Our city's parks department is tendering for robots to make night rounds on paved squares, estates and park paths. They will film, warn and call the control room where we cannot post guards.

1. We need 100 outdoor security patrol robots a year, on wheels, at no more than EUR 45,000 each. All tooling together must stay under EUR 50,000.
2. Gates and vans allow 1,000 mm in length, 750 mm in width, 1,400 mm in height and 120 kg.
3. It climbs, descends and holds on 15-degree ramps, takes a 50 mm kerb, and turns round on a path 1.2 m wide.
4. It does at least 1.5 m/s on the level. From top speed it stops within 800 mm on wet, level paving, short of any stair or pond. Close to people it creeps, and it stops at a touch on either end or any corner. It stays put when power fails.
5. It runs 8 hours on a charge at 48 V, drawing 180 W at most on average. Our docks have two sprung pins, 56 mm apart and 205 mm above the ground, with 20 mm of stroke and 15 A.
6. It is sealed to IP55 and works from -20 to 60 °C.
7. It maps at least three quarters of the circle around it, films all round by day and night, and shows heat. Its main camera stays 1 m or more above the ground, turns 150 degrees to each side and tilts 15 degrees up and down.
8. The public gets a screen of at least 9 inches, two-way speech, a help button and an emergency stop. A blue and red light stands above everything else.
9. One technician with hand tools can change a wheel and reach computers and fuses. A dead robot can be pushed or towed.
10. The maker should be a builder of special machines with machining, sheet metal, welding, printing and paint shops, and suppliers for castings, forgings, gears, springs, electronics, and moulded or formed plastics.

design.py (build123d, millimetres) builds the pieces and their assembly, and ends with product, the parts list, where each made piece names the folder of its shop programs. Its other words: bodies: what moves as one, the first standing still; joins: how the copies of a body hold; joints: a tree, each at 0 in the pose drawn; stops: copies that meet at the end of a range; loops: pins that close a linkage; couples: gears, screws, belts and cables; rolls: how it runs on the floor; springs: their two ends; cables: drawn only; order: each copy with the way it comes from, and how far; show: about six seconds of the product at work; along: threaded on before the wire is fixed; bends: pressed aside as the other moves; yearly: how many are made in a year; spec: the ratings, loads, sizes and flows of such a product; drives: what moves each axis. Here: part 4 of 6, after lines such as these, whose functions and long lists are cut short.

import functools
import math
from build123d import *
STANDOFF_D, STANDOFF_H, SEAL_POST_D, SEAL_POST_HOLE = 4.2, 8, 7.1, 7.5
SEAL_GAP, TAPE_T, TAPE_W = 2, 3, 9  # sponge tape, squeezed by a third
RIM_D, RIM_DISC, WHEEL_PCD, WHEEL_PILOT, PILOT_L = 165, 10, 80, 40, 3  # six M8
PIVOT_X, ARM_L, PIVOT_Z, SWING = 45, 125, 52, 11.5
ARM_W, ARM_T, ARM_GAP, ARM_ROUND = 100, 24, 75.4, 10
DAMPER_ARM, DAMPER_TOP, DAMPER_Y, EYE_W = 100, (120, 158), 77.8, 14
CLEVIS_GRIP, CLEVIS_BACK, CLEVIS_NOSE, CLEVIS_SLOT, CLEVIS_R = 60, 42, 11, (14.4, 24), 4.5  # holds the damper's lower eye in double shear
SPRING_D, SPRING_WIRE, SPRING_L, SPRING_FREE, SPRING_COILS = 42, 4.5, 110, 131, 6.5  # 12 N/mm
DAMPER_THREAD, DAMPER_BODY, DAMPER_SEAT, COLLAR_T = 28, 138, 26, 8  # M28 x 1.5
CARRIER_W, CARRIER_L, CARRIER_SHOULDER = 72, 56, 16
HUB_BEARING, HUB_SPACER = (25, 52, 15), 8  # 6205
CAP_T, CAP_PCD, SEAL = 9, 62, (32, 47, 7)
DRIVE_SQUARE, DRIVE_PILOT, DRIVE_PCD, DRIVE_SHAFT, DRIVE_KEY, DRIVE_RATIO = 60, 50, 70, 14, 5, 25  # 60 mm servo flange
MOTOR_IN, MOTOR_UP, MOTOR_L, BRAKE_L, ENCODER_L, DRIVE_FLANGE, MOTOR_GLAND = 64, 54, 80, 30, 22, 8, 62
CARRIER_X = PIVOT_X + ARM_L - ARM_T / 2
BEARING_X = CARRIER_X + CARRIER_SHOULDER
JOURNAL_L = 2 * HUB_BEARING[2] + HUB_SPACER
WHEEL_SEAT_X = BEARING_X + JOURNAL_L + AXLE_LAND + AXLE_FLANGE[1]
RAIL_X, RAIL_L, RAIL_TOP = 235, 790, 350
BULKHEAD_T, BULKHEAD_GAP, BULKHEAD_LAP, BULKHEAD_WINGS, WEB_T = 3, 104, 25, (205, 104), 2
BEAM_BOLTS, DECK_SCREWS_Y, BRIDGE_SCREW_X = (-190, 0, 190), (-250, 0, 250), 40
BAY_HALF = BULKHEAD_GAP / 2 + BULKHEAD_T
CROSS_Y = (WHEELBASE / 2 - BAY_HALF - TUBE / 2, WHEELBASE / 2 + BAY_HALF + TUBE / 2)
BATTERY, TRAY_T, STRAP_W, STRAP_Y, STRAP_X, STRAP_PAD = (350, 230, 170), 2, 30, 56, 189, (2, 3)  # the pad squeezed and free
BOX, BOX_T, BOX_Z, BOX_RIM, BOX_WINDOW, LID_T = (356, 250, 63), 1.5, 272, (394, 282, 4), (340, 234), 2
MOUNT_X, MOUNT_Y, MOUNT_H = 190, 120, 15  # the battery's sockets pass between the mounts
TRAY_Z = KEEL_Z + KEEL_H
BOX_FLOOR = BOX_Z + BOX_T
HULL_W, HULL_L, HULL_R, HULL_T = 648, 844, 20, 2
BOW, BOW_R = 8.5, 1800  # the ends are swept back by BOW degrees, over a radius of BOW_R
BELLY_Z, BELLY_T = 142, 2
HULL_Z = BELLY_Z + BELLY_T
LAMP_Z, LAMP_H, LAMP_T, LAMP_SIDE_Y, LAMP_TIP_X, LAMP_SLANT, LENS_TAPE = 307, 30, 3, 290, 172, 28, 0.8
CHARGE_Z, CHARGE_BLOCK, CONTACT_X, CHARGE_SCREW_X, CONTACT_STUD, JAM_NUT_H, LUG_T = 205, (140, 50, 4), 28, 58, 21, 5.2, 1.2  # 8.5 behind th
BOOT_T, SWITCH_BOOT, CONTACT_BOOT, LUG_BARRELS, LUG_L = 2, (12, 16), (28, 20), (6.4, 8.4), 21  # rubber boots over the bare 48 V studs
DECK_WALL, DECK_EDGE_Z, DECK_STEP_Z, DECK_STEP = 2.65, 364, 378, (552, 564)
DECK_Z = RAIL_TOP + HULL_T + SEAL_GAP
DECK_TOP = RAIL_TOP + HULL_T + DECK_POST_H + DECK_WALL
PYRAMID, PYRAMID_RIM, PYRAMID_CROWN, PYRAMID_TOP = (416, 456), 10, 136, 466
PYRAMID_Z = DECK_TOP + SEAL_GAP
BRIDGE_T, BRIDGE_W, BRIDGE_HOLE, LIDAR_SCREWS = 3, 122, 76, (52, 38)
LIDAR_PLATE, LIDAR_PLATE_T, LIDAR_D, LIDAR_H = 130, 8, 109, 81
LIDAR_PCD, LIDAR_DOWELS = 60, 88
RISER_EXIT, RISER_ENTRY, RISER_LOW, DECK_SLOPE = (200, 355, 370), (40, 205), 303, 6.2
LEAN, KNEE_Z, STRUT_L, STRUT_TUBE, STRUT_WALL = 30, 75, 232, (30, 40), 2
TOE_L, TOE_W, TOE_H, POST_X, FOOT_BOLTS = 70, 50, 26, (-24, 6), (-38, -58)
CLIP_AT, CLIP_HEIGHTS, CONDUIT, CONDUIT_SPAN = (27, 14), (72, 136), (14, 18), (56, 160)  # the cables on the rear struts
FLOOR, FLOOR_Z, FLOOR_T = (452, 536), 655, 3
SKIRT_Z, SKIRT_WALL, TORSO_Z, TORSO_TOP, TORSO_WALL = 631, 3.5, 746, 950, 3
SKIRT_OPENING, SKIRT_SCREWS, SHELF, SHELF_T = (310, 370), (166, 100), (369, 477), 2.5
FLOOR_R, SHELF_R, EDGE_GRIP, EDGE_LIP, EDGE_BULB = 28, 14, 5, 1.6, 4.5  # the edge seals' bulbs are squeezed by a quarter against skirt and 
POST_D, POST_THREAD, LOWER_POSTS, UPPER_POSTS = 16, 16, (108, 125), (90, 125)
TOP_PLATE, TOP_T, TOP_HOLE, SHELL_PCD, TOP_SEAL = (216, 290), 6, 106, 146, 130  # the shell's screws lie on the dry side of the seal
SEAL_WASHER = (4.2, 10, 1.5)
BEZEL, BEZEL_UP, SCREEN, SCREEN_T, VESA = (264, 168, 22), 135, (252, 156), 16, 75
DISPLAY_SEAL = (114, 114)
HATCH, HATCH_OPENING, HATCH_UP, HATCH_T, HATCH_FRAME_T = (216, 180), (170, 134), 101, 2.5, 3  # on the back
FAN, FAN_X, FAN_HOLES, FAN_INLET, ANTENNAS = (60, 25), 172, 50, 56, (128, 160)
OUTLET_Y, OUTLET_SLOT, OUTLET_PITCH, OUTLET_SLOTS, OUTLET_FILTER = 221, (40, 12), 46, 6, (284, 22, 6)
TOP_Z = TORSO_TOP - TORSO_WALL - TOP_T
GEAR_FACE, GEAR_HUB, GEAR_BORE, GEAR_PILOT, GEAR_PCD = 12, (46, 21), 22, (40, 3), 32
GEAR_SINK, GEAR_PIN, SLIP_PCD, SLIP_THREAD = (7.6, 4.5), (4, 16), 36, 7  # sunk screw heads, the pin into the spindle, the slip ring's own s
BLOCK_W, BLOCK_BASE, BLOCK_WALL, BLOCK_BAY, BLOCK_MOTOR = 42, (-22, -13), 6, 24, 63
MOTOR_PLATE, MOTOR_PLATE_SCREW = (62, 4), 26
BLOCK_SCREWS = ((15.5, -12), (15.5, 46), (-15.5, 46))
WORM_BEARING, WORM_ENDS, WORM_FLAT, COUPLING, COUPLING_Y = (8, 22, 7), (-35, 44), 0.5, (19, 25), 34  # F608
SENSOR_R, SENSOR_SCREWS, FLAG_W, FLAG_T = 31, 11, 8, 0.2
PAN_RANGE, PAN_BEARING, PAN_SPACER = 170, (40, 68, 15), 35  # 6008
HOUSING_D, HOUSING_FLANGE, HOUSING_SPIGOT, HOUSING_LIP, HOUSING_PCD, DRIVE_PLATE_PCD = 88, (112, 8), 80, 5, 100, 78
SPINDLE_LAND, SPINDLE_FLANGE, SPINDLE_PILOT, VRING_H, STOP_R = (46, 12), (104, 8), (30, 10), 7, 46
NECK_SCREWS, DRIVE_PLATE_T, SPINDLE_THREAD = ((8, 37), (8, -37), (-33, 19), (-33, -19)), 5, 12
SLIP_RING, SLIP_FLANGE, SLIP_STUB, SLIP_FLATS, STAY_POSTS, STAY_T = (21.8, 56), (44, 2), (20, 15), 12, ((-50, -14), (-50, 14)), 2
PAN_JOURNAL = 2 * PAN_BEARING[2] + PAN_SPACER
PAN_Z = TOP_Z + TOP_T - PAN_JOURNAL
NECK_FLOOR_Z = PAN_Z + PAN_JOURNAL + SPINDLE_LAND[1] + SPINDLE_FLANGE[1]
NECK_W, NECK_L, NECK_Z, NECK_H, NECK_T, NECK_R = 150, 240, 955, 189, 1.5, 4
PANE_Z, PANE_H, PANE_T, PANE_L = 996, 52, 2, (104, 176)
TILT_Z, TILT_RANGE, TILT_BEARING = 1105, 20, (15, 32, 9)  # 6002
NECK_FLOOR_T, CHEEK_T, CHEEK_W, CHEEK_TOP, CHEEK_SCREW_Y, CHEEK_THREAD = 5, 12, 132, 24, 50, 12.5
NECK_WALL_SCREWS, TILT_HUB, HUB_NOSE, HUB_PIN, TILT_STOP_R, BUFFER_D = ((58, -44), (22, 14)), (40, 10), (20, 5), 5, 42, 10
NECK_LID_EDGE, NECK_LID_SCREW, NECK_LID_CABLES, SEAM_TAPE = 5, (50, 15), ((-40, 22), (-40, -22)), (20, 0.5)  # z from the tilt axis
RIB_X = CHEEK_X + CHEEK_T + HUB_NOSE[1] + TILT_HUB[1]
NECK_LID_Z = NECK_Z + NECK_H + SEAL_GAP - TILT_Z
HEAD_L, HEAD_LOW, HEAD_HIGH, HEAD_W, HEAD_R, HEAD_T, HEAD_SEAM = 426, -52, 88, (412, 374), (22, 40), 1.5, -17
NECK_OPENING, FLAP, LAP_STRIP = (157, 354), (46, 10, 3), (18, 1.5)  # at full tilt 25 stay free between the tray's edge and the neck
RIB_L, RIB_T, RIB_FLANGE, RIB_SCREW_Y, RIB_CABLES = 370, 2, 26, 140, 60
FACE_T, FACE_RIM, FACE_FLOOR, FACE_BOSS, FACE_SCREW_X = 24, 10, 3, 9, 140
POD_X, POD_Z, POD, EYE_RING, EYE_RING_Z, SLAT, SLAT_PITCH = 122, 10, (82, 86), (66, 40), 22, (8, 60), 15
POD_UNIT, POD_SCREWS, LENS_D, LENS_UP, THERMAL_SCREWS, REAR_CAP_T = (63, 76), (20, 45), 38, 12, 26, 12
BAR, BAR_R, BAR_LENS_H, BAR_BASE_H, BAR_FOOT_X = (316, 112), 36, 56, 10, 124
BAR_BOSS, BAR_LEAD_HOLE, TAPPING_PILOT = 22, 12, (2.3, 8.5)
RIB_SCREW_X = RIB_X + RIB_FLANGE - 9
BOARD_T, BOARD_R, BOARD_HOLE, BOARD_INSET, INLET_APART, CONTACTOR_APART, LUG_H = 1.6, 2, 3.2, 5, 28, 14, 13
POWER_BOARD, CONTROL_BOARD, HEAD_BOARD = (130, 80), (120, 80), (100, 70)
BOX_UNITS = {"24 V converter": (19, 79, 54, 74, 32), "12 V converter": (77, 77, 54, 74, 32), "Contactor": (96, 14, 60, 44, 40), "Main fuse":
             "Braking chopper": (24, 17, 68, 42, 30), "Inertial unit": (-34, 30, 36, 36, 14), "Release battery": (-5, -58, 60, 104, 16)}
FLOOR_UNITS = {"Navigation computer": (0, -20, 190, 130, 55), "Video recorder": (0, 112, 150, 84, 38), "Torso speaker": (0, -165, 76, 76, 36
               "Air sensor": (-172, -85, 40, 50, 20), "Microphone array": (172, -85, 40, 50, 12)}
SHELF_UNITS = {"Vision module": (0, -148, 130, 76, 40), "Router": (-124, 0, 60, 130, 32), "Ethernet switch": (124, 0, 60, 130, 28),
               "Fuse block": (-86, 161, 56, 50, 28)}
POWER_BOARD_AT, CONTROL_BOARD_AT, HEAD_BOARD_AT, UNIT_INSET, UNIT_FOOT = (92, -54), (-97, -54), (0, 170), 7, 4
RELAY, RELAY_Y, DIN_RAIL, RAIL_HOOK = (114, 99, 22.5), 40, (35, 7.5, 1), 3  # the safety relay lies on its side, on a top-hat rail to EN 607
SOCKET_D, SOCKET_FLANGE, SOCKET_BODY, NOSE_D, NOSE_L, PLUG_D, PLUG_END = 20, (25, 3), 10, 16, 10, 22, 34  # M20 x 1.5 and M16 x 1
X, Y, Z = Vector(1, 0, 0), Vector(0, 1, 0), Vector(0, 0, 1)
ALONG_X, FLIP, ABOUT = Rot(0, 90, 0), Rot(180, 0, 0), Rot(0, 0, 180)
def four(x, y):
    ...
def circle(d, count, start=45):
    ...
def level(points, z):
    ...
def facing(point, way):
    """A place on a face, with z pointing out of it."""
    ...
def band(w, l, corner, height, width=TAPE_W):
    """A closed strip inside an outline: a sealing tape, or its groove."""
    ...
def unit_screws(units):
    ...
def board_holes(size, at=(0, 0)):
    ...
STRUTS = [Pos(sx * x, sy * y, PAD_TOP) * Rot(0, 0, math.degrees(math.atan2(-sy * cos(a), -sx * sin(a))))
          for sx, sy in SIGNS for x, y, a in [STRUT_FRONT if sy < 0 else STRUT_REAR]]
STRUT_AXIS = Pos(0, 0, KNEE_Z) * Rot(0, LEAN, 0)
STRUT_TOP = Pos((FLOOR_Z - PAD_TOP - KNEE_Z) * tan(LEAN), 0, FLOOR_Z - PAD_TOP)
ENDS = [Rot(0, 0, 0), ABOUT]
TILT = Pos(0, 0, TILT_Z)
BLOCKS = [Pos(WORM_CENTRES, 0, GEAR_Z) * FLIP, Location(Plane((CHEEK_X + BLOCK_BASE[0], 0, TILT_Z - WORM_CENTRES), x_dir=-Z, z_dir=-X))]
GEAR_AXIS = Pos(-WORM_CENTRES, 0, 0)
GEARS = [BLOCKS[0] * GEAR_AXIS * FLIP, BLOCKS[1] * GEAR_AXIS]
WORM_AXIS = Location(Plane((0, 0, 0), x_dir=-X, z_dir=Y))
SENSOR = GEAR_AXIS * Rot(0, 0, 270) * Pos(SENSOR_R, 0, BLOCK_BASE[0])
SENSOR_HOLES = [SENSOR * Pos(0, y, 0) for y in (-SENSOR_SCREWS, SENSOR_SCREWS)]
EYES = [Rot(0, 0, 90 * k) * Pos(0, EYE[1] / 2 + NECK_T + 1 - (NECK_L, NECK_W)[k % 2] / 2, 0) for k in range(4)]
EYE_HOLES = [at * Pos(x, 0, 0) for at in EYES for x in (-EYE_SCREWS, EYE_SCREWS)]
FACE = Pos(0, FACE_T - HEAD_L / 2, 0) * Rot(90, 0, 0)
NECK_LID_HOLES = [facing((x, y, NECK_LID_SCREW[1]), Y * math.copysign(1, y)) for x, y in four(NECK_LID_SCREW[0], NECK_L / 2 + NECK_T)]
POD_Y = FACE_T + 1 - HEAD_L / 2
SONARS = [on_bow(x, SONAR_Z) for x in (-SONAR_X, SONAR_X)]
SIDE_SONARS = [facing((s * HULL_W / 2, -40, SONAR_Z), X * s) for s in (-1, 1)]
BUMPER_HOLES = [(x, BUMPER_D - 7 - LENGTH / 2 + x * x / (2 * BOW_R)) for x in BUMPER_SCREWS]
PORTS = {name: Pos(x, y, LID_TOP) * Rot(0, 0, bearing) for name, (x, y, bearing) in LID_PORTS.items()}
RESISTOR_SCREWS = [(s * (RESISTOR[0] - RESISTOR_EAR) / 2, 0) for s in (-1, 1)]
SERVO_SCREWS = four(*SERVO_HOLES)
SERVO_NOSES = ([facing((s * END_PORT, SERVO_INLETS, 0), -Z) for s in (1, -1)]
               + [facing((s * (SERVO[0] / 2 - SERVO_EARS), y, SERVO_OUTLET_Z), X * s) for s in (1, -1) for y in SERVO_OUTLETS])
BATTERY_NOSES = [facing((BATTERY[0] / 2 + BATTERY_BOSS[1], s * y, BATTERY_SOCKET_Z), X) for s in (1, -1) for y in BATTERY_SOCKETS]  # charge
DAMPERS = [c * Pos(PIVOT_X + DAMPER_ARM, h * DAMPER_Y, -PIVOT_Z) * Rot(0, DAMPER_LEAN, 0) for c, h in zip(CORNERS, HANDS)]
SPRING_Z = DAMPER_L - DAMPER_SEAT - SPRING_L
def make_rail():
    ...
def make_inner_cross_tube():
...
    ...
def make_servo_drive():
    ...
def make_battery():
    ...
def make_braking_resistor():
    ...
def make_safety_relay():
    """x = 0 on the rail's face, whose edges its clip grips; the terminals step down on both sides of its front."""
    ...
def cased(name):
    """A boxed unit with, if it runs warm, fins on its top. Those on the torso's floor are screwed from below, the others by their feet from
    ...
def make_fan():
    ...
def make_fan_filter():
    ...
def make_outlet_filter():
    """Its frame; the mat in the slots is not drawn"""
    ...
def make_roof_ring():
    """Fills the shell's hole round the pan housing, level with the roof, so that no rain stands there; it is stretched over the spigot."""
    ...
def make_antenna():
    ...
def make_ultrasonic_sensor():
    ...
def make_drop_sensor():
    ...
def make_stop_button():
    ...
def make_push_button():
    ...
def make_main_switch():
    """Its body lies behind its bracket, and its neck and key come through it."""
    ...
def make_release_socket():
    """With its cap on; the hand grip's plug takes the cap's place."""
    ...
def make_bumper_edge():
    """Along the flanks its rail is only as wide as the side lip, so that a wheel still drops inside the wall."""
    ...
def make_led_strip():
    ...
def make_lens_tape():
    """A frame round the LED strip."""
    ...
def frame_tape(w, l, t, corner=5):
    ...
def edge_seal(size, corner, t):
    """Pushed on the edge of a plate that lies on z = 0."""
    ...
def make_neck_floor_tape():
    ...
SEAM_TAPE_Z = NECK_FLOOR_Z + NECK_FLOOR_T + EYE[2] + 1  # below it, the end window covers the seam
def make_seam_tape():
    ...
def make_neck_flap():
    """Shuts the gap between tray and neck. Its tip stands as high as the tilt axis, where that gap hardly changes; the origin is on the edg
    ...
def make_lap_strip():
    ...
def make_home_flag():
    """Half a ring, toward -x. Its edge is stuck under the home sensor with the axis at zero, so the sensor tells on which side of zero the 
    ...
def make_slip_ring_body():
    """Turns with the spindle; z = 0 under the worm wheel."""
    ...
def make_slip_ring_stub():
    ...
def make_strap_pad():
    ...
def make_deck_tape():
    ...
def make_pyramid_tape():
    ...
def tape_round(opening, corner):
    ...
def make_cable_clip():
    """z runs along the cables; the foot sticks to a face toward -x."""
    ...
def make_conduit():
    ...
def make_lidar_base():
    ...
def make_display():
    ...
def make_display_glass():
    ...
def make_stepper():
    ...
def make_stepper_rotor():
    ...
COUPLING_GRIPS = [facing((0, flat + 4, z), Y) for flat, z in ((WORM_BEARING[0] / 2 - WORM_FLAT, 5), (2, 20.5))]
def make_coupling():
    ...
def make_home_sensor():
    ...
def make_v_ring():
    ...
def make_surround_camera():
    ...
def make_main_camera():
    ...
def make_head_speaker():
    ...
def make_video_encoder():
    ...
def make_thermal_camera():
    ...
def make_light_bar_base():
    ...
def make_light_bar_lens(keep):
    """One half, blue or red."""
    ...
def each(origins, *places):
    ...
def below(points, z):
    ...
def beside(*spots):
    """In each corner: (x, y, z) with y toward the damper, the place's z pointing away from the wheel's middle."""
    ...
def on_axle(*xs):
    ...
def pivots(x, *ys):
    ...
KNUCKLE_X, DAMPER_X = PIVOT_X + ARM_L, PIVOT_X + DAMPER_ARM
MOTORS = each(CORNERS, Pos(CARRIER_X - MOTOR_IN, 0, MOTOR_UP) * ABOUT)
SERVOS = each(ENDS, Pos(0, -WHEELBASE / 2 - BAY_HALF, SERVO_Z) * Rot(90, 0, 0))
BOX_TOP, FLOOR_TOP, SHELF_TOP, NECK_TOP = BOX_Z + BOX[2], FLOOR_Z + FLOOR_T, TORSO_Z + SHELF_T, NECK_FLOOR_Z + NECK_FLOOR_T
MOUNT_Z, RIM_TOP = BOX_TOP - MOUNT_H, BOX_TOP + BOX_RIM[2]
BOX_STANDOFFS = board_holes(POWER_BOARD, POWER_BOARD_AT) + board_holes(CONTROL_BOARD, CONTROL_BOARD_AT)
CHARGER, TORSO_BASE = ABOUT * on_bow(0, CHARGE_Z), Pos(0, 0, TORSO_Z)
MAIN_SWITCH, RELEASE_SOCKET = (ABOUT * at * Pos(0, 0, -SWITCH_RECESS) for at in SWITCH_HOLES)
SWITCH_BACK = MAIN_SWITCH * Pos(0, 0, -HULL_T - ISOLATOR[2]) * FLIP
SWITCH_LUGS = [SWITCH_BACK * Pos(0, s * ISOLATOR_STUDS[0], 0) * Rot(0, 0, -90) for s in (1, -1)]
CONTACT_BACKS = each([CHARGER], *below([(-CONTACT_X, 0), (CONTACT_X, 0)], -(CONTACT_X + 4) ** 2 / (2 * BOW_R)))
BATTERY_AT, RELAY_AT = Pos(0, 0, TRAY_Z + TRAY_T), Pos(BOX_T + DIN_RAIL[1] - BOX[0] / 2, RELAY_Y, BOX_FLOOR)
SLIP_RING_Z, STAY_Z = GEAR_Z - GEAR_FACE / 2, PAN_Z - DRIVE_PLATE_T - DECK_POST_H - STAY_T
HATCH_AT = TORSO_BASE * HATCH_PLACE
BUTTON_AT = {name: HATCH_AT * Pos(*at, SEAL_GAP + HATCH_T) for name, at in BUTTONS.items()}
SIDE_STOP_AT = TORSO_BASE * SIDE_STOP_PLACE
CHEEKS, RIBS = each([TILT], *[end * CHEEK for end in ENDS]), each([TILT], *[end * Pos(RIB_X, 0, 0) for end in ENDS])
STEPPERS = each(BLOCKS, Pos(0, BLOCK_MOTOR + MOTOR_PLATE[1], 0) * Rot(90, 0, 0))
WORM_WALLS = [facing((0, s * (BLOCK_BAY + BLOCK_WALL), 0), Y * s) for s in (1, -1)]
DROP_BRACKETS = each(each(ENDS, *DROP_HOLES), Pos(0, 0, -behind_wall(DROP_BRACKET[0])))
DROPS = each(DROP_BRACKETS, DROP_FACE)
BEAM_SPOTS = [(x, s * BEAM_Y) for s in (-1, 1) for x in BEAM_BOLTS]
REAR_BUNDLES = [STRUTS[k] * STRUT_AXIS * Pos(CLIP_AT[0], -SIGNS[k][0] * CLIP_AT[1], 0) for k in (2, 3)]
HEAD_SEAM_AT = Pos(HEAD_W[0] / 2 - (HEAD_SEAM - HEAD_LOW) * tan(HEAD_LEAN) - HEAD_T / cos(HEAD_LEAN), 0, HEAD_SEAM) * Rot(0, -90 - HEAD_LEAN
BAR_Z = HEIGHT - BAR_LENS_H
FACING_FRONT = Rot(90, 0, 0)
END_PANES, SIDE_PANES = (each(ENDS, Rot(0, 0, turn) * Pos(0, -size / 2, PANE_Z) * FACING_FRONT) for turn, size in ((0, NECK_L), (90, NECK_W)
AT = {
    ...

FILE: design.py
    "Outer pivot pin": pivots(KNUCKLE_X, ARM_W / 2),
    "Outer pivot nut": pivots(KNUCKLE_X, -ARM_W / 2),
    "Hub carrier": on_axle(CARRIER_X),
    "Hub bearing outer ring": on_axle(BEARING_X, BEARING_X + JOURNAL_L - HUB_BEARING[2]),
    "Hub spacer": on_axle(BEARING_X + HUB_BEARING[2]),
    "Seal cap": on_axle(CARRIER_X + CARRIER_L),
    "Lip seal": on_axle(CARRIER_X + CARRIER_L + CAP_T - SEAL[2]),
    "Axle": on_axle(BEARING_X),
    "Axle nut": each(on_axle(BEARING_X), FLIP),
    "Gearbox case": on_axle(CARRIER_X),
    "Wheel motor stator": MOTORS,
    "Holding brake": each(MOTORS, Pos(0, 0, MOTOR_L)),
    "Wheel encoder": each(MOTORS, Pos(0, 0, MOTOR_L + BRAKE_L)),
    "Wheel rim": on_axle(WHEEL_SEAT_X),
    "Damper body": DAMPERS,
    "Suspension spring": each(DAMPERS, Pos(0, 0, SPRING_Z)),
    "Clevis pin": beside((DAMPER_X, CLEVIS_Y, -PIVOT_Z)),
    "Clevis nut": each(beside((DAMPER_X, ARM_GAP / 2, -PIVOT_Z)), FLIP),
    "Upper damper sleeve": beside((DAMPER_TOP[0], BAY_HALF, DAMPER_TOP[1])),
    "Damper nut": each(beside((DAMPER_TOP[0], BULKHEAD_GAP / 2, DAMPER_TOP[1])), FLIP),
    "Servo drive": SERVOS,
    "Drive plug": each(SERVOS, *SERVO_NOSES),
    "Battery": [BATTERY_AT],
    "Battery plug": each([BATTERY_AT], *BATTERY_NOSES),
    "Battery strap": level([(0, -STRAP_Y), (0, STRAP_Y)], TRAY_Z + TRAY_T),
    "Strap pad": level([(0, -STRAP_Y), (0, STRAP_Y)], TRAY_Z + TRAY_T + BATTERY[2] + STRAP_PAD[0] - STRAP_PAD[1]),
    "Rubber mount": level(four(MOUNT_X, MOUNT_Y), MOUNT_Z),
    "Mount nut": below(four(MOUNT_X, MOUNT_Y), MOUNT_Z - BULKHEAD_T),
    "Electronics box": [Pos(0, 0, BOX_Z)],
    "Box socket": list(PORTS.values()),
    "Socket nut": each(PORTS.values(), FLIP * Pos(0, 0, LID_T)),
    "DIN rail": [RELAY_AT * Pos(-DIN_RAIL[1], 0, 2.5)],
    "Safety relay": [RELAY_AT],
    "Box standoff": level(BOX_STANDOFFS, BOX_Z),
    "Power board": level([POWER_BOARD_AT], BOX_Z + STANDOFF_H),
    "Control board": level([CONTROL_BOARD_AT], BOX_Z + STANDOFF_H),
    **{name: level([unit[:2]], z) for units, z in ((BOX_UNITS, BOX_FLOOR), (FLOOR_UNITS, FLOOR_TOP), (SHELF_UNITS, SHELF_TOP)) for name, unit in units.items()},
    "Box unit nut": below(unit_screws(BOX_UNITS), BOX_Z),
    "Box rim": [Pos(0, 0, BOX_TOP)],
    "Rim nut": level(four(MOUNT_X, MOUNT_Y), RIM_TOP),
    "Lid standoff": level(LID_SCREWS, BOX_TOP),
    "Lid tape": [Pos(0, 0, RIM_TOP)],
    "Box lid": [Pos(0, 0, RIM_TOP + SEAL_GAP)],
    "Belly plate": each(ENDS, Pos(0, 0, BELLY_Z)),
    "Side lip": each(ENDS, Pos(HULL_W / 2 - HULL_T, 0, BELLY_Z)),
    "Drop bracket": DROP_BRACKETS,
    "Bumper edge": each(ENDS, Pos(0, 0, BELLY_Z)),
    "Drop sensor": DROPS,
    "Drop sensor nut": each(DROPS, FLIP * Pos(0, 0, HULL_T)),
    "Front wall": [Pos(0, 0, HULL_Z)],
    "Rear wall": [ABOUT * Pos(0, 0, HULL_Z)],
    "Shell top": [Pos(0, 0, RAIL_TOP)],
    "Right lamp lens": each(ENDS, Pos(0, 0, LAMP_Z)),
    "Left lamp lens": each(ENDS, Pos(0, 0, LAMP_Z)),
    "Corner LED strip": each(ENDS, Pos(0, 0, LAMP_Z), Pos(0, 0, LAMP_Z) * Rot(0, 180, 0)),
    "Ultrasonic sensor": each(ENDS, *SONARS) + SIDE_SONARS,
    "Sensor nut": each(each(ENDS, *SONARS) + SIDE_SONARS, FLIP * Pos(0, 0, HULL_T + 0.05)),
    "Main switch": [MAIN_SWITCH],
    "Release socket": [RELEASE_SOCKET],
    "Switch bracket": [MAIN_SWITCH, RELEASE_SOCKET],
    "Switch nut": [MAIN_SWITCH, RELEASE_SOCKET * FLIP * Pos(0, 0, HULL_T)],
    "Switch lug": SWITCH_LUGS,
    "Switch stud nut": each(SWITCH_LUGS, Pos(0, 0, LUG_T)),
    "Switch boot": [SWITCH_BACK],
    "Charging block": [CHARGER],
    "Charging contact": each([CHARGER], *level([(-CONTACT_X, 0), (CONTACT_X, 0)], CHARGE_BLOCK[2])),
    "Contact jam nut": CONTACT_BACKS,
    "Contact lug": each(CONTACT_BACKS, Pos(0, 0, JAM_NUT_H)),
    "Contact nut": each(CONTACT_BACKS, Pos(0, 0, JAM_NUT_H + LUG_T)),
    "Contact boot": CONTACT_BACKS,
    "Charging block nut": each([CHARGER], *below([(-CHARGE_SCREW_X, 0), (CHARGE_SCREW_X, 0)], -HULL_T - (CHARGE_SCREW_X + 3) ** 2 / (2 * BOW_R))),
    "Deck post": level(DECK_SCREWS, RAIL_TOP + HULL_T),
    "Deck tape": [Pos(0, 0, RAIL_TOP + HULL_T)],
    "Deck": [Pos(0, 0, DECK_Z)],
    "Deck grommet": [Pos(s * RISER_EXIT[0], *RISER_EXIT[1:]) * Rot(-DECK_SLOPE, 0, 0) for s in (-1, 1)],
    "Lidar bridge": [Pos(0, 0, RAIL_TOP)],
    "Bridge nut": below(four(*LIDAR_SCREWS), RAIL_TOP + BRIDGE_H - BRIDGE_T),
    "Pyramid tape": [Pos(0, 0, DECK_TOP)],
    "Lidar pyramid": [Pos(0, 0, PYRAMID_Z)],
    "Lidar plate": [Pos(0, 0, PYRAMID_TOP)],
    "Lidar dowel": level(circle(LIDAR_DOWELS, 2, 0), PYRAMID_TOP),
    "Lidar base": [Pos(0, 0, PYRAMID_TOP + LIDAR_PLATE_T)],
    "Strut foot": STRUTS,
    "Strut tube": each(STRUTS, STRUT_AXIS),
    "Strut head": each(STRUTS, STRUT_TOP),

    "Strut cover": each(STRUTS, STRUT_AXIS * Location(Plane((-STRUT_TUBE[0] / 2, 0, 0), x_dir=-Y, z_dir=-X))),
    "Cable clip": each(REAR_BUNDLES, *[Pos(0, 0, height) for height in CLIP_HEIGHTS]),
    "Conduit": each(REAR_BUNDLES, Pos(0, 0, CONDUIT_SPAN[0])),
    "Torso floor": [Pos(0, 0, FLOOR_Z)],
    "Floor grommet": below([(s * RISER_ENTRY[0], RISER_ENTRY[1]) for s in (-1, 1)], FLOOR_Z),
    "Fan": level([(-FAN_X, 0), (FAN_X, 0)], FLOOR_TOP),
    "Fan filter": below([(-FAN_X, 0), (FAN_X, 0)], FLOOR_Z),
    "Lower post": level(four(*LOWER_POSTS), FLOOR_TOP),
    "Skirt": [Pos(0, 0, SKIRT_Z)],
    "Torso shelf": [TORSO_BASE],
    "Outlet filter": level([(0, -OUTLET_Y), (0, OUTLET_Y)], SHELF_TOP),
    "Shelf nut": level(four(*SKIRT_SCREWS), SHELF_TOP) + below(unit_screws(SHELF_UNITS), TORSO_Z),
    "Shelf standoff": level(board_holes(HEAD_BOARD, HEAD_BOARD_AT), TORSO_Z),
    "Head board": level([HEAD_BOARD_AT], TORSO_Z + STANDOFF_H),
    "Antenna": level(four(*ANTENNAS), SHELF_TOP),
    "Antenna nut": below(four(*ANTENNAS), TORSO_Z),
    "Upper post": level(four(*UPPER_POSTS), SHELF_TOP),
    "Top plate": [Pos(0, 0, TOP_Z)],
    "Top tape": [Pos(0, 0, TOP_Z + TOP_T - SEAL_GAP)],
    "Torso shell": [TORSO_BASE],
    "Roof ring": [Pos(0, 0, TOP_Z + TOP_T)],
    "Roof washer": level(SHELL_SCREWS, TORSO_TOP),
    "Hatch frame": [HATCH_AT * Pos(0, 0, -TORSO_WALL - HATCH_FRAME_T)],
    "Hatch standoff": each([HATCH_AT], *level(HATCH_SCREWS, -TORSO_WALL - HATCH_FRAME_T)),
    "Hatch tape": [HATCH_AT],
    "Hatch": [HATCH_AT * Pos(0, 0, SEAL_GAP)],
    "Display bezel": [TORSO_BASE * DISPLAY],
    "Display tape": [TORSO_BASE * DISPLAY * Pos(0, 0, BEZEL[2] - SCREEN_T - 1 - SEAL_GAP)],
    "Display": [TORSO_BASE * DISPLAY * Pos(0, 0, BEZEL[2] - SCREEN_T - 1)],
    "Display glass": [TORSO_BASE * DISPLAY * Pos(0, 0, BEZEL[2] - 1)],
    "Stop button": [BUTTON_AT["stop"], SIDE_STOP_AT],
    "Help button": [BUTTON_AT["help"]],
    "Power button": [BUTTON_AT["power"]],
    "Reset button": [BUTTON_AT["reset"]],
    "Button nut": each(BUTTON_AT.values(), FLIP * Pos(0, 0, HATCH_T)) + [SIDE_STOP_AT * FLIP * Pos(0, 0, TORSO_WALL)],
    "Pan housing": [Pos(0, 0, PAN_Z)],
    "Pan bearing outer ring": [Pos(0, 0, PAN_Z + PAN_JOURNAL - PAN_BEARING[2]), Pos(0, 0, PAN_Z)],
    "Pan spacer": [Pos(0, 0, PAN_Z + PAN_BEARING[2])],
    "Pan spindle": [Pos(0, 0, PAN_Z)],
    "V-ring": [Pos(0, 0, PAN_Z + PAN_JOURNAL + HOUSING_LIP)],
    "Pan stop pin": [Pos(0, STOP_R, TOP_Z), Pos(0, -STOP_R, NECK_FLOOR_Z - 16)],
    "Pan drive plate": [Pos(0, 0, PAN_Z - DRIVE_PLATE_T)],
    "Worm wheel": GEARS,
    "Worm block": BLOCKS,
    "Worm": each(BLOCKS, WORM_AXIS),
    "Worm bearing outer ring": each(BLOCKS, *WORM_WALLS),
    "Worm clip": each(BLOCKS, *[Pos(0, s * (BLOCK_BAY + 0.5 + WORM_BEARING[2]), 0) * Location(Plane((0, 0, 0), x_dir=-Z, z_dir=Y * s)) for s in (1, -1)]),
    "Coupling": each(BLOCKS, WORM_AXIS * Pos(0, 0, COUPLING_Y)),
    "Motor plate": STEPPERS,
    "Stepper": STEPPERS,
    "Home sensor": each(BLOCKS, SENSOR),
    "Home flag": each(BLOCKS, GEAR_AXIS * Pos(0, 0, -GEAR_FACE / 2 - FLAG_T)),
    "Slip ring body": [Pos(0, 0, SLIP_RING_Z)],
    "Slip ring washer": below(SLIP_SCREWS, SLIP_RING_Z - SLIP_FLANGE[1]),
    "Worm wheel pin": [Pos(0, GEAR_PCD / 2, PAN_Z - GEAR_PILOT[1] - GEAR_PIN[1] / 2)],
    "Stay post": below(STAY_POSTS, PAN_Z - DRIVE_PLATE_T),
    "Slip ring stay": [Pos(0, 0, STAY_Z)],
    "Neck floor": [Pos(0, 0, NECK_FLOOR_Z)],
    "Surround camera": each([Pos(0, 0, NECK_TOP)], *EYES),
    "Tilt cheek": CHEEKS,
    "Tilt bearing outer ring": each(CHEEKS, Pos(0, 0, CHEEK_T - TILT_BEARING[2])),
    "Tilt shaft": [TILT * ALONG_X],
    "Tilt hub": TILT_HUBS,
    "Hub pin": [Pos((at * Pos(0, 0, TILT_HUB[1] / 2)).position) * Pos(0, 0, -18) for at in TILT_HUBS],
    "Tilt buffer": each(CHEEKS, Pos(-TILT_STOP_R, 0, CHEEK_T)),
    "Neck half": each(ENDS, Pos(0, 0, NECK_Z)),
    "Seam tape": each(ENDS, Pos(0, NECK_T - NECK_L / 2, (SEAM_TAPE_Z + NECK_Z + NECK_H - 1) / 2) * Rot(-90, 0, 0)),
    "Neck lid": [TILT],
    "Neck lid tape": [TILT * Pos(0, 0, NECK_LID_Z - TAPE_T)],
    "Neck grommet": each([TILT], *level(NECK_LID_CABLES, NECK_LID_Z + NECK_T)),
    "Neck nut": each([TILT], *each(NECK_LID_HOLES, FLIP * Pos(0, 0, 2 * NECK_T))),
    "End window tape": END_PANES,
    "Side window tape": SIDE_PANES,
    "End window": each(END_PANES, Pos(0, 0, LENS_TAPE)),
    "Side window": each(SIDE_PANES, Pos(0, 0, LENS_TAPE)),
    "Head rib": RIBS,
    "Rib nut": each(RIBS, *[Pos(RIB_SCREW_X - RIB_X, s * RIB_SCREW_Y, z) * turn for s in (-1, 1) for z, turn in ((HEAD_LOW + HEAD_T + RIB_T, Pos()), (HEAD_HIGH - HEAD_T - RIB_T, FLIP))]),
    "Head tray": [TILT],
    "Neck flap": each([TILT], *each(ENDS, Pos(0, -NECK_OPENING[1] / 2, HEAD_LOW + HEAD_T))),
    "Lap strip": each([TILT], *each(ENDS, HEAD_SEAM_AT)),
    "Camera face": [TILT * FACE],
    "Camera window": [TILT * FACE * Pos(-POD_X, POD_Z, FACE_FLOOR + 2)],
    "Thermal camera": [TILT * FACE * Pos(0, EYE_RING_Z, 0)],
    "Main camera": [TILT * Pos(-POD_X, POD_Y, POD_Z) * FACING_FRONT],
    "Head speaker": [TILT * Pos(POD_X, POD_Y, POD_Z) * FACING_FRONT],
    "Video encoder": [TILT * ABOUT * Pos(-POD_X, POD_Y, POD_Z) * FACING_FRONT],
    "Rear cap": [TILT * ABOUT * Pos(0, REAR_CAP_T - HEAD_L / 2, 0) * FACING_FRONT],
    "Head hood": [TILT],
    "Light bar base": [TILT * Pos(0, 0, HEAD_HIGH)],
    "Red lens": [Pos(0, 0, BAR_Z)],
    "Blue lens": [Pos(0, 0, BAR_Z)],
    "Light bar nut": each([TILT], *below([(-BAR_FOOT_X, 0), (BAR_FOOT_X, 0)], HEAD_HIGH - HEAD_T)),
}
for twin, first in {"Hub bearing inner ring": "Hub bearing outer ring", "Pan bearing inner ring": "Pan bearing outer ring", "Tilt bearing inner ring": "Tilt bearing outer ring",
                    "Worm bearing inner ring": "Worm bearing outer ring", "Gearbox output": "Gearbox case", "Gearbox input": "Wheel motor stator", "Wheel motor rotor": "Wheel motor stator",
                    "Tyre": "Wheel rim", "Damper rod": "Damper body", "Bump stop": "Damper body", "Spring collar": "Suspension spring", "Stepper rotor": "Stepper",
                    "Lens tape": "Corner LED strip", "Lidar window": "Lidar base", "Lidar cap": "Lidar base", "Box plug": "Box socket", "Floor seal": "Torso floor",
                    "Shelf seal": "Torso shelf", "Slip ring stub": "Slip ring body", "Neck floor tape": "Neck floor", "Light bar seal": "Light bar base"}.items():
    AT[twin] = AT[first]

SCREWS = {
    "Seal cap screw": ("ISO4762 M4x16", each(AT["Seal cap"], *level(circle(CAP_PCD, 4), CAP_T))),
    "Gearbox screw": ("ISO4762 M5x20", each(AT["Gearbox case"], *below(circle(DRIVE_PCD, 4), -DRIVE_FLANGE))),
    "Motor screw": ("ISO4762 M5x16", each(MOTORS, *level(circle(DRIVE_PCD, 4), DRIVE_FLANGE))),
    "Motor set screw": ("ISO4026 M4x4", each(MOTORS, MOTOR_GRIP)),
    "Wheel bolt": ("ISO4017 M8x20", each(AT["Wheel rim"], *level(circle(WHEEL_PCD, 6, 0), RIM_DISC))),
    "Resistor screw": ("ISO7380 M5x10", each(AT["Braking resistor"], *level(RESISTOR_SCREWS, 2))),
    "Upper damper bolt": ("ISO4762 M8x50", each(AT["Damper lug"], Pos(0, 0, BULKHEAD_T))),
    "Servo drive screw": ("ISO7380 M5x12", each(SERVOS, *level(SERVO_SCREWS, 4))),
    "Collar set screw": ("ISO4026 M4x6", each(AT["Spring collar"], COLLAR_HOLES[0] * Pos(0, 0, (DAMPER_THREAD - SPRING_D) / 2 + 6))),
    "Strap screw": ("ISO7380 M6x12", level(four(STRAP_X, STRAP_Y), TRAY_Z + 2 * TRAY_T)),
    "Box unit screw": ("ISO4762 M4x8", level(unit_screws(BOX_UNITS), BOX_FLOOR + UNIT_FOOT)),
    "Lid screw": ("ISO7380 M4x8", level(LID_SCREWS, RIM_TOP + SEAL_GAP + LID_T)),
    "Box board screw": ("ISO4762 M3x8", level(BOX_STANDOFFS, BOX_Z + STANDOFF_H + BOARD_T)),
    "Belly screw": ("ISO7380 M5x12", below(BEAM_SPOTS, BELLY_Z)),
    "Bumper screw": ("ISO7380 M5x8", each(ENDS, *level(BUMPER_HOLES, HULL_Z))),
    "Charging block screw": ("ISO10642 M4x16", each([CHARGER], *level([(-CHARGE_SCREW_X, 0), (CHARGE_SCREW_X, 0)], CHARGE_BLOCK[2] - 0.1))),
    "Deck screw": ("ISO7380 M5x12", level(DECK_SCREWS, DECK_TOP)),
    "Bridge screw": ("ISO7380 M5x12", level(four(BRIDGE_SCREW_X, CROSS_Y[0]), RAIL_TOP + BRIDGE_T)),
    "Lidar screw": ("ISO4762 M4x14", below(circle(LIDAR_PCD, 3, 90), PYRAMID_TOP)),
    "Lidar plate screw": ("ISO4762 M5x16", level(four(*LIDAR_SCREWS), PYRAMID_TOP + LIDAR_PLATE_T)),
    "Foot bolt": ("ISO4762 M8x35", each(STRUTS, *[Pos(x, 0, TOE_H) for x in FOOT_BOLTS])),
    "Strut screw": ("ISO4762 M5x16", each(AT["Strut tube"], *[facing((STRUT_TUBE[0] / 2, 0, along), X) for along, through in STRUT_HOLES if not through])),
    "Strut cover screw": ("ISO4762 M5x40", each(AT["Strut tube"], *[facing((STRUT_TUBE[0] / 2, 0, along), X) for along, through in STRUT_HOLES if through])),
    "Floor bolt": ("ISO4762 M8x16", level(FLOOR_BOLTS, FLOOR_TOP)),
    "Floor unit screw": ("ISO7380 M4x8", below(unit_screws(FLOOR_UNITS), FLOOR_Z)),
    "Fan screw": ("ISO4762 M4x25", below(FAN_SCREWS, FLOOR_Z - 6)),
    "Floor post screw": ("ISO4762 M6x16", below(four(*LOWER_POSTS), FLOOR_Z)),
    "Shelf screw": ("ISO4762 M6x16", level(four(*LOWER_POSTS), SHELF_TOP)),
    "Upper post screw": ("ISO4762 M6x16", below(four(*UPPER_POSTS), TORSO_Z)),
    "Skirt screw": ("ISO7380 M4x10", below(four(*SKIRT_SCREWS), TORSO_Z - SKIRT_WALL)),
    "Shelf unit screw": ("ISO4762 M4x10", level(unit_screws(SHELF_UNITS), SHELF_TOP + UNIT_FOOT)),
    "Head board screw": ("ISO4762 M3x8", level(board_holes(HEAD_BOARD, HEAD_BOARD_AT), TORSO_Z + STANDOFF_H + BOARD_T)),
    "Top plate screw": ("ISO10642 M6x20", level(four(*UPPER_POSTS), TOP_Z + TOP_T - 0.1)),
    "Torso shell screw": ("ISO7380 M4x12", level(SHELL_SCREWS, TORSO_TOP + SEAL_WASHER[2])),
    "Hatch screw": ("ISO7380 M4x10", each(AT["Hatch"], *level(HATCH_SCREWS, HATCH_T))),
    "Display screw": ("ISO4762 M4x16", each([TORSO_BASE * DISPLAY], *below(four(VESA / 2, VESA / 2), -TORSO_WALL))),
    "Pan housing screw": ("ISO4762 M5x14", below(circle(HOUSING_PCD, 4), TOP_Z - HOUSING_FLANGE[1])),
    "Drive plate screw": ("ISO10642 M4x14", below(circle(DRIVE_PLATE_PCD, 4), PAN_Z - DRIVE_PLATE_T + 0.1)),
    "Worm wheel screw": ("ISO4762 M4x35", each(GEARS, *below(circle(GEAR_PCD, 4), GEAR_SINK[1] - GEAR_FACE / 2))),
    "Slip ring screw": ("ISO4762 M3x8", each(AT["Slip ring washer"], Pos(0, 0, 0.5))),
    "Stay screw": ("ISO7380 M5x10", below(STAY_POSTS, STAY_Z)),
    "Worm block screw": ("ISO4762 M4x14", each(BLOCKS, *level(BLOCK_SCREWS, BLOCK_BASE[1]))),
    "Stepper screw": ("ISO10642 M3x8", each(STEPPERS, *level(STEPPER_SCREWS, MOTOR_PLATE[1] - 0.1))),
    "Motor plate screw": ("ISO4762 M4x10", each(BLOCKS, *each(MOTOR_PLATE_HOLES, Pos(0, 0, MOTOR_PLATE[1])))),
    "Coupling set screw": ("ISO4026 M4x4", each(AT["Coupling"], *COUPLING_GRIPS)),
    "Home sensor screw": ("ISO4762 M3x8", each(BLOCKS, *each(SENSOR_HOLES, Pos(0, 0, 4)))),
    "Neck screw": ("ISO4762 M5x12", level(NECK_SCREWS, NECK_TOP)),
    "Cheek screw": ("ISO4762 M4x16", below(CHEEK_SCREWS, NECK_FLOOR_Z)),
    "Surround camera screw": ("ISO4762 M3x10", below(seen_from(Pos(), EYE_HOLES), NECK_FLOOR_Z)),
    "Neck wall screw": ("ISO7380 M4x8", each(CHEEKS, *level(WALL_SCREWS, CHEEK_T + NECK_T))),
    "Neck lid screw": ("ISO7380 M4x8", each([TILT], *NECK_LID_HOLES)),
    "Buffer screw": ("ISO4762 M4x25", each(AT["Tilt buffer"], Pos(0, 0, 18))),
    "Rib screw": ("ISO7380 M4x10", each(TILT_HUBS[:2], *below(circle(GEAR_PCD, 4), -RIB_T))),
    "Pod screw": ("ISO7380 M4x8", [TILT * facing((sx * RIB_X, sy * y, POD_Z), X * -sx) for sx, sy in ((1, 1), (1, -1), (-1, 1)) for y in POD_HOLES]),
    "Tray screw": ("ISO7380 M4x8", each([TILT], *below(four(RIB_SCREW_X, RIB_SCREW_Y), HEAD_LOW))),
    "Hood screw": ("ISO7380 M4x8", each([TILT], *level(four(RIB_SCREW_X, RIB_SCREW_Y), HEAD_HIGH))),
    "Face screw": ("TAPPING 2.9x9.5", each([TILT], *below(CAP_SCREWS[:2], HEAD_LOW), *level(CAP_SCREWS[:2], HEAD_HIGH))),
    "Rear cap screw": ("TAPPING 2.9x9.5", each([TILT], *below(CAP_SCREWS[2:], HEAD_LOW), *level(CAP_SCREWS[2:], HEAD_HIGH))),
    "Thermal camera screw": ("TAPPING 2.9x9.5", each(AT["Thermal camera"], *below([(-THERMAL_SCREWS, 0), (THERMAL_SCREWS, 0)], -3))),
}
AT.update({name: places for name, (size, places) in SCREWS.items()})
# Screws take thread lock; near plastics, which it would crack, a nylon patch; with lock nuts, and where they cut their own thread, nothing.
LOCKS = {**dict.fromkeys(SCREWS, ", thread lock"), **dict.fromkeys(("Upper damper bolt", "Charging block screw", "Rear cap screw", "Face screw", "Thermal camera screw"), ""),
         **dict.fromkeys(("Deck screw", "Lidar plate screw", "Strut cover screw", "Skirt screw", "Torso shell screw", "Display screw", "Pod screw", "Box board screw", "Head board screw",
                          "Collar set screw", "Fan screw", "Lid screw", "Hatch screw", "Floor unit screw", "Shelf unit screw", "Box unit screw", "Slip ring screw"), ", nylon patch")}


def full_name(piece):
    return piece + LOCKS.get(piece, "")


def copies(name, shape=None):
    piece = shape or screw(SCREWS[name][0])
    return [at * piece for at in AT[name]]


if __name__ == "__main__":
    assembly = Compound(children=[
        *copies("Rail", make_rail()),  # Rail
        *copies("Inner cross tube", make_inner_cross_tube()),  # Inner cross tube
        *copies("Outer cross tube", make_outer_cross_tube()),  # Outer cross tube
        *copies("Corner post", make_corner_post()),  # Corner post
        *copies("Bumper beam", make_bumper_beam()),  # Bumper beam
        *copies("Keel", make_keel()),  # Keel
        *copies("Bulkhead", make_bulkhead()),  # Bulkhead
        *copies("Outer bulkhead", make_outer_bulkhead()),  # Outer bulkhead
        *copies("Tow eye", make_tow_eye()),  # Tow eye
        *copies("Bay web", make_bay_web()),  # Bay web
        *copies("Resistor plate", make_resistor_plate()),  # Resistor plate
        *copies("Resistor nut", clinch_nut(5)),  # Resistor nut
        *copies("Braking resistor", make_braking_resistor()),  # Braking resistor
        *copies("Damper lug", make_damper_lug()),  # Damper lug
        *copies("Mount tab", make_mount_tab()),  # Mount tab
        *copies("Strut pad", make_strut_pad()),  # Strut pad
        *copies("Battery tray", make_battery_tray()),  # Battery tray
        *copies("Tray nut", clinch_nut(6)),  # Tray nut
        *copies("Rivet nut", make_rivet_nut()),  # Rivet nut
        *copies("Lower wishbone", make_lower_wishbone()),  # Lower wishbone
        *copies("Upper wishbone", make_upper_wishbone()),  # Upper wishbone
        *copies("Wishbone bush", make_pivot_bush()),  # Wishbone bush
        *copies("Carrier bush", make_pivot_bush()),  # Carrier bush
        *copies("Inner pivot pin", shoulder_pin(2 * BAY_HALF)),  # Inner pivot pin
        *copies("Inner pivot nut", nut(10)),  # Inner pivot nut
        *copies("Outer pivot pin", shoulder_pin(ARM_W)),  # Outer pivot pin
        *copies("Outer pivot nut", nut(10)),  # Outer pivot nut
        *copies("Hub carrier", make_hub_carrier()),  # Hub carrier
        *copies("Hub bearing outer ring", race(HUB_BEARING, True)),  # Hub bearing outer ring
        *copies("Hub spacer", make_hub_spacer()),  # Hub spacer
        *copies("Seal cap", make_seal_cap()),  # Seal cap
        *copies("Lip seal", ring(*SEAL)),  # Lip seal
        *copies("Axle", make_axle()),  # Axle
        *copies("Axle nut", make_axle_nut()),  # Axle nut
        *copies("Gearbox case", make_gearbox_case()),  # Gearbox case
        *copies("Wheel motor stator", make_motor_stator()),  # Wheel motor stator
        *copies("Holding brake", make_holding_brake()),  # Holding brake
        *copies("Wheel encoder", make_wheel_encoder()),  # Wheel encoder
        *copies("Wheel rim", make_wheel_rim()),  # Wheel rim
        *copies("Damper body", make_damper_body()),  # Damper body
        *copies("Suspension spring", make_spring()),  # Suspension spring
        *copies("Clevis pin", shoulder_pin(CLEVIS_GRIP)),  # Clevis pin
        *copies("Clevis nut", nut(10)),  # Clevis nut
        *copies("Upper damper sleeve", make_upper_damper_sleeve()),  # Upper damper sleeve
        *copies("Damper nut", nut(8)),  # Damper nut
        *copies("Servo drive", make_servo_drive()),  # Servo drive
        *copies("Drive plug", make_plug()),  # Drive plug
        *copies("Battery", make_battery()),  # Battery
        *copies("Battery plug", make_plug()),  # Battery plug
        *copies("Battery strap", make_battery_strap()),  # Battery strap
        *copies("Strap pad", make_strap_pad()),  # Strap pad
        *copies("Rubber mount", make_rubber_mount()),  # Rubber mount
        *copies("Mount nut", nut(6)),  # Mount nut
        *copies("Electronics box", make_electronics_box()),  # Electronics box
        *copies("Box socket", make_box_socket()),  # Box socket
        *copies("Socket nut", nut(SOCKET_D, 24, 4)),  # Socket nut
        *copies("Box plug", make_angled_plug()),  # Box plug
        *copies("DIN rail", make_din_rail()),  # DIN rail
        *copies("Box standoff", ring(3, STANDOFF_D, STANDOFF_H)),  # Box standoff
        *copies("Power board", make_power_board()),  # Power board
        *copies("Control board", make_control_board()),  # Control board
        *copies("24 V converter", cased("24 V converter")),  # 24 V converter
        *copies("12 V converter", cased("12 V converter")),  # 12 V converter
        *copies("Release battery", cased("Release battery")),  # Release battery
        *copies("Contactor", cased("Contactor")),  # Contactor
        *copies("Braking chopper", cased("Braking chopper")),  # Braking chopper
        *copies("Safety relay", make_safety_relay()),  # Safety relay
        *copies("Main fuse", cased("Main fuse")),  # Main fuse
        *copies("Inertial unit", cased("Inertial unit")),  # Inertial unit
        *copies("Navigation computer", cased("Navigation computer")),  # Navigation computer
        *copies("Video recorder", cased("Video recorder")),  # Video recorder
        *copies("Torso speaker", cased("Torso speaker")),  # Torso speaker
        *copies("Air sensor", cased("Air sensor")),  # Air sensor
        *copies("Microphone array", cased("Microphone array")),  # Microphone array
        *copies("Vision module", cased("Vision module")),  # Vision module
        *copies("Router", cased("Router")),  # Router
        *copies("Ethernet switch", cased("Ethernet switch")),  # Ethernet switch
        *copies("Fuse block", cased("Fuse block")),  # Fuse block
        *copies("Box unit nut", clinch_nut(4)),  # Box unit nut
        *copies("Box rim", make_box_rim()),  # Box rim
        *copies("Rim nut", nut(6)),  # Rim nut
        *copies("Lid standoff", ring(4, SEAL_POST_D, BOX_RIM[2] + SEAL_GAP)),  # Lid standoff
        *copies("Lid tape", tape_round(BOX_WINDOW, 6)),  # Lid tape
        *copies("Box lid", make_box_lid()),  # Box lid
        *copies("Belly plate", make_belly_plate()),  # Belly plate
        *copies("Side lip", make_side_lip()),  # Side lip
        *copies("Drop bracket", make_drop_bracket()),  # Drop bracket
        *copies("Bumper edge", make_bumper_edge()),  # Bumper edge
        *copies("Drop sensor", make_drop_sensor()),  # Drop sensor
        *copies("Drop sensor nut", nut(16, 22, 5)),  # Drop sensor nut
        *copies("Front wall", make_front_wall()),  # Front wall
        *copies("Rear wall", make_rear_wall()),  # Rear wall
        *copies("Shell top", make_shell_top()),  # Shell top
        *copies("Right lamp lens", make_right_lamp_lens()),  # Right lamp lens
        *copies("Left lamp lens", make_left_lamp_lens()),  # Left lamp lens
        *copies("Corner LED strip", make_led_strip()),  # Corner LED strip
        *copies("Ultrasonic sensor", make_ultrasonic_sensor()),  # Ultrasonic sensor
        *copies("Sensor nut", nut(18, 24, 4)),  # Sensor nut
        *copies("Main switch", make_main_switch()),  # Main switch
        *copies("Release socket", make_release_socket()),  # Release socket
        *copies("Switch nut", nut(22, 27, 4)),  # Switch nut
        *copies("Switch bracket", make_switch_bracket()),  # Switch bracket
        *copies("Switch lug", make_ring_lug(LUG_BARRELS[1])),  # Switch lug
        *copies("Switch stud nut", nut(6)),  # Switch stud nut
        *copies("Switch boot", make_switch_boot()),  # Switch boot
        *copies("Charging block", make_charging_block()),  # Charging block
        *copies("Charging contact", make_charging_contact()),  # Charging contact
        *copies("Contact jam nut", nut(6, 10, JAM_NUT_H)),  # Contact jam nut
        *copies("Contact lug", make_ring_lug(LUG_BARRELS[0])),  # Contact lug
        *copies("Contact nut", nut(6)),  # Contact nut
        *copies("Contact boot", make_contact_boot()),  # Contact boot
        *copies("Charging block nut", nut(4)),  # Charging block nut
        *copies("Deck post", make_deck_post()),  # Deck post
        *copies("Deck tape", make_deck_tape()),  # Deck tape
        *copies("Deck", make_deck()),  # Deck

        *copies("Deck grommet", grommet(DECK_WALL - 0.4)),  # Deck grommet
        *copies("Lidar bridge", make_lidar_bridge()),  # Lidar bridge
        *copies("Bridge nut", clinch_nut(5)),  # Bridge nut
        *copies("Pyramid tape", make_pyramid_tape()),  # Pyramid tape
        *copies("Lidar pyramid", make_lidar_pyramid()),  # Lidar pyramid
        *copies("Lidar plate", make_lidar_plate()),  # Lidar plate
        *copies("Lidar dowel", dowel(4, 12)),  # Lidar dowel
        *copies("Lidar base", make_lidar_base()),  # Lidar base
        *copies("Strut foot", make_strut_foot()),  # Strut foot
        *copies("Strut tube", make_strut_tube()),  # Strut tube
        *copies("Strut head", make_strut_head()),  # Strut head
        *copies("Strut cover", make_strut_cover()),  # Strut cover
        *copies("Cable clip", make_cable_clip()),  # Cable clip
        *copies("Conduit", make_conduit()),  # Conduit
        *copies("Torso floor", make_torso_floor()),  # Torso floor
        *copies("Floor seal", edge_seal(FLOOR, FLOOR_R, FLOOR_T)),  # Floor seal
        *copies("Floor grommet", grommet(FLOOR_T)),  # Floor grommet
        *copies("Fan", make_fan()),  # Fan
        *copies("Fan filter", make_fan_filter()),  # Fan filter
        *copies("Lower post", make_lower_post()),  # Lower post
        *copies("Skirt", make_skirt()),  # Skirt
        *copies("Torso shelf", make_torso_shelf()),  # Torso shelf
        *copies("Shelf seal", edge_seal(SHELF, SHELF_R, SHELF_T)),  # Shelf seal
        *copies("Outlet filter", make_outlet_filter()),  # Outlet filter
        *copies("Shelf nut", clinch_nut(4)),  # Shelf nut
        *copies("Shelf standoff", ring(3, STANDOFF_D, STANDOFF_H)),  # Shelf standoff
        *copies("Head board", make_head_board()),  # Head board
        *copies("Antenna", make_antenna()),  # Antenna
        *copies("Antenna nut", nut(6)),  # Antenna nut
        *copies("Upper post", make_upper_post()),  # Upper post
        *copies("Top plate", make_top_plate()),  # Top plate
        *copies("Top tape", ring(TOP_SEAL - 2 * TAPE_W, TOP_SEAL, TAPE_T)),  # Top tape
        *copies("Torso shell", make_torso_shell()),  # Torso shell
        *copies("Roof ring", make_roof_ring()),  # Roof ring
        *copies("Roof washer", ring(*SEAL_WASHER)),  # Roof washer
        *copies("Hatch frame", make_hatch_frame()),  # Hatch frame
        *copies("Hatch standoff", ring(4, SEAL_POST_D, HATCH_FRAME_T + TORSO_WALL + SEAL_GAP)),  # Hatch standoff
        *copies("Hatch tape", tape_round(HATCH_OPENING, 10)),  # Hatch tape
        *copies("Hatch", make_hatch()),  # Hatch
        *copies("Display bezel", make_display_bezel()),  # Display bezel
        *copies("Display tape", band(*DISPLAY_SEAL, 14, TAPE_T)),  # Display tape
        *copies("Display", make_display()),  # Display
        *copies("Display glass", make_display_glass()),  # Display glass
        *copies("Stop button", make_stop_button()),  # Stop button
        *copies("Help button", make_push_button()),  # Help button
        *copies("Power button", make_push_button()),  # Power button
        *copies("Reset button", make_push_button()),  # Reset button
        *copies("Button nut", nut(22, 27, 4)),  # Button nut
        *copies("Pan housing", make_pan_housing()),  # Pan housing
        *copies("Pan bearing outer ring", race(PAN_BEARING, True)),  # Pan bearing outer ring
        *copies("Pan spacer", make_pan_spacer()),  # Pan spacer
        *copies("Pan spindle", make_pan_spindle()),  # Pan spindle
        *copies("V-ring", make_v_ring()),  # V-ring
        *copies("Pan stop pin", dowel(6, 16)),  # Pan stop pin
        *copies("Pan drive plate", make_pan_drive_plate()),  # Pan drive plate
        *copies("Worm wheel", make_worm_wheel()),  # Worm wheel
        *copies("Worm block", make_worm_block()),  # Worm block
        *copies("Worm", make_worm()),  # Worm
        *copies("Worm bearing outer ring", make_worm_bearing(True)),  # Worm bearing outer ring
        *copies("Worm clip", make_e_clip()),  # Worm clip
        *copies("Coupling", make_coupling()),  # Coupling
        *copies("Motor plate", make_motor_plate()),  # Motor plate
        *copies("Stepper", make_stepper()),  # Stepper
        *copies("Home sensor", make_home_sensor()),  # Home sensor
        *copies("Home flag", make_home_flag()),  # Home flag
        *copies("Slip ring body", make_slip_ring_body()),  # Slip ring body
        *copies("Slip ring stub", make_slip_ring_stub()),  # Slip ring stub
        *copies("Slip ring washer", ring(3.2, 7, 0.5)),  # Slip ring washer
        *copies("Worm wheel pin", ring(2.4, *GEAR_PIN)),  # Worm wheel pin
        *copies("Stay post", make_deck_post()),  # Stay post
        *copies("Slip ring stay", make_slip_ring_stay()),  # Slip ring stay
        *copies("Neck floor", make_neck_floor()),  # Neck floor
        *copies("Neck floor tape", make_neck_floor_tape()),  # Neck floor tape
        *copies("Surround camera", make_surround_camera()),  # Surround camera
        *copies("Tilt cheek", make_tilt_cheek()),  # Tilt cheek
        *copies("Tilt bearing outer ring", race(TILT_BEARING, True)),  # Tilt bearing outer ring
        *copies("Tilt shaft", make_tilt_shaft()),  # Tilt shaft
        *copies("Tilt hub", make_tilt_hub()),  # Tilt hub
        *copies("Hub pin", dowel(HUB_PIN, 36)),  # Hub pin
        *copies("Tilt buffer", ring(4.2, BUFFER_D, 18)),  # Tilt buffer
        *copies("Neck half", make_neck_half()),  # Neck half
        *copies("Seam tape", make_seam_tape()),  # Seam tape
        *copies("Neck lid", make_neck_lid()),  # Neck lid
        *copies("Neck lid tape", frame_tape(NECK_W, NECK_L, TAPE_T, NECK_R)),  # Neck lid tape
        *copies("Neck grommet", grommet(NECK_T)),  # Neck grommet
        *copies("Neck nut", clinch_nut(4)),  # Neck nut
        *copies("End window tape", frame_tape(PANE_L[0], PANE_H, LENS_TAPE)),  # End window tape
        *copies("Side window tape", frame_tape(PANE_L[1], PANE_H, LENS_TAPE)),  # Side window tape
        *copies("End window", make_end_window()),  # End window
        *copies("Side window", make_side_window()),  # Side window
        *copies("Head rib", make_head_rib()),  # Head rib
        *copies("Rib nut", clinch_nut(4)),  # Rib nut
        *copies("Head tray", make_head_tray()),  # Head tray
        *copies("Neck flap", make_neck_flap()),  # Neck flap
        *copies("Lap strip", make_lap_strip()),  # Lap strip
        *copies("Camera face", make_camera_face()),  # Camera face
        *copies("Camera window", make_camera_window()),  # Camera window
        *copies("Thermal camera", make_thermal_camera()),  # Thermal camera
        *copies("Main camera", make_main_camera()),  # Main camera
        *copies("Head speaker", make_head_speaker()),  # Head speaker
        *copies("Video encoder", make_video_encoder()),  # Video encoder
        *copies("Rear cap", make_rear_cap()),  # Rear cap
        *copies("Head hood", make_head_hood()),  # Head hood
        *copies("Light bar base", make_light_bar_base()),  # Light bar base
        *copies("Light bar seal", ring(BAR_LEAD_HOLE, BAR_BOSS, TAPE_T)),  # Light bar seal
        *copies("Red lens", make_light_bar_lens(Keep.TOP)),  # Red lens
        *copies("Blue lens", make_light_bar_lens(Keep.BOTTOM)),  # Blue lens
        *copies("Light bar nut", nut(6)),  # Light bar nut
        *copies("Hub bearing inner ring", race(HUB_BEARING, False)),  # Hub bearing inner ring
        *copies("Pan bearing inner ring", race(PAN_BEARING, False)),  # Pan bearing inner ring
        *copies("Tilt bearing inner ring", race(TILT_BEARING, False)),  # Tilt bearing inner ring
        *copies("Worm bearing inner ring", make_worm_bearing(False)),  # Worm bearing inner ring
        *copies("Gearbox output", make_gearbox_output()),  # Gearbox output
        *copies("Gearbox input", make_gearbox_input()),  # Gearbox input
        *copies("Wheel motor rotor", make_motor_rotor()),  # Wheel motor rotor
        *copies("Tyre", make_tyre()),  # Tyre
        *copies("Damper rod", make_damper_rod()),  # Damper rod
        *copies("Bump stop", make_bump_stop()),  # Bump stop
        *copies("Spring collar", make_spring_collar()),  # Spring collar
        *copies("Stepper rotor", make_stepper_rotor()),  # Stepper rotor
        *copies("Lens tape", make_lens_tape()),  # Lens tape
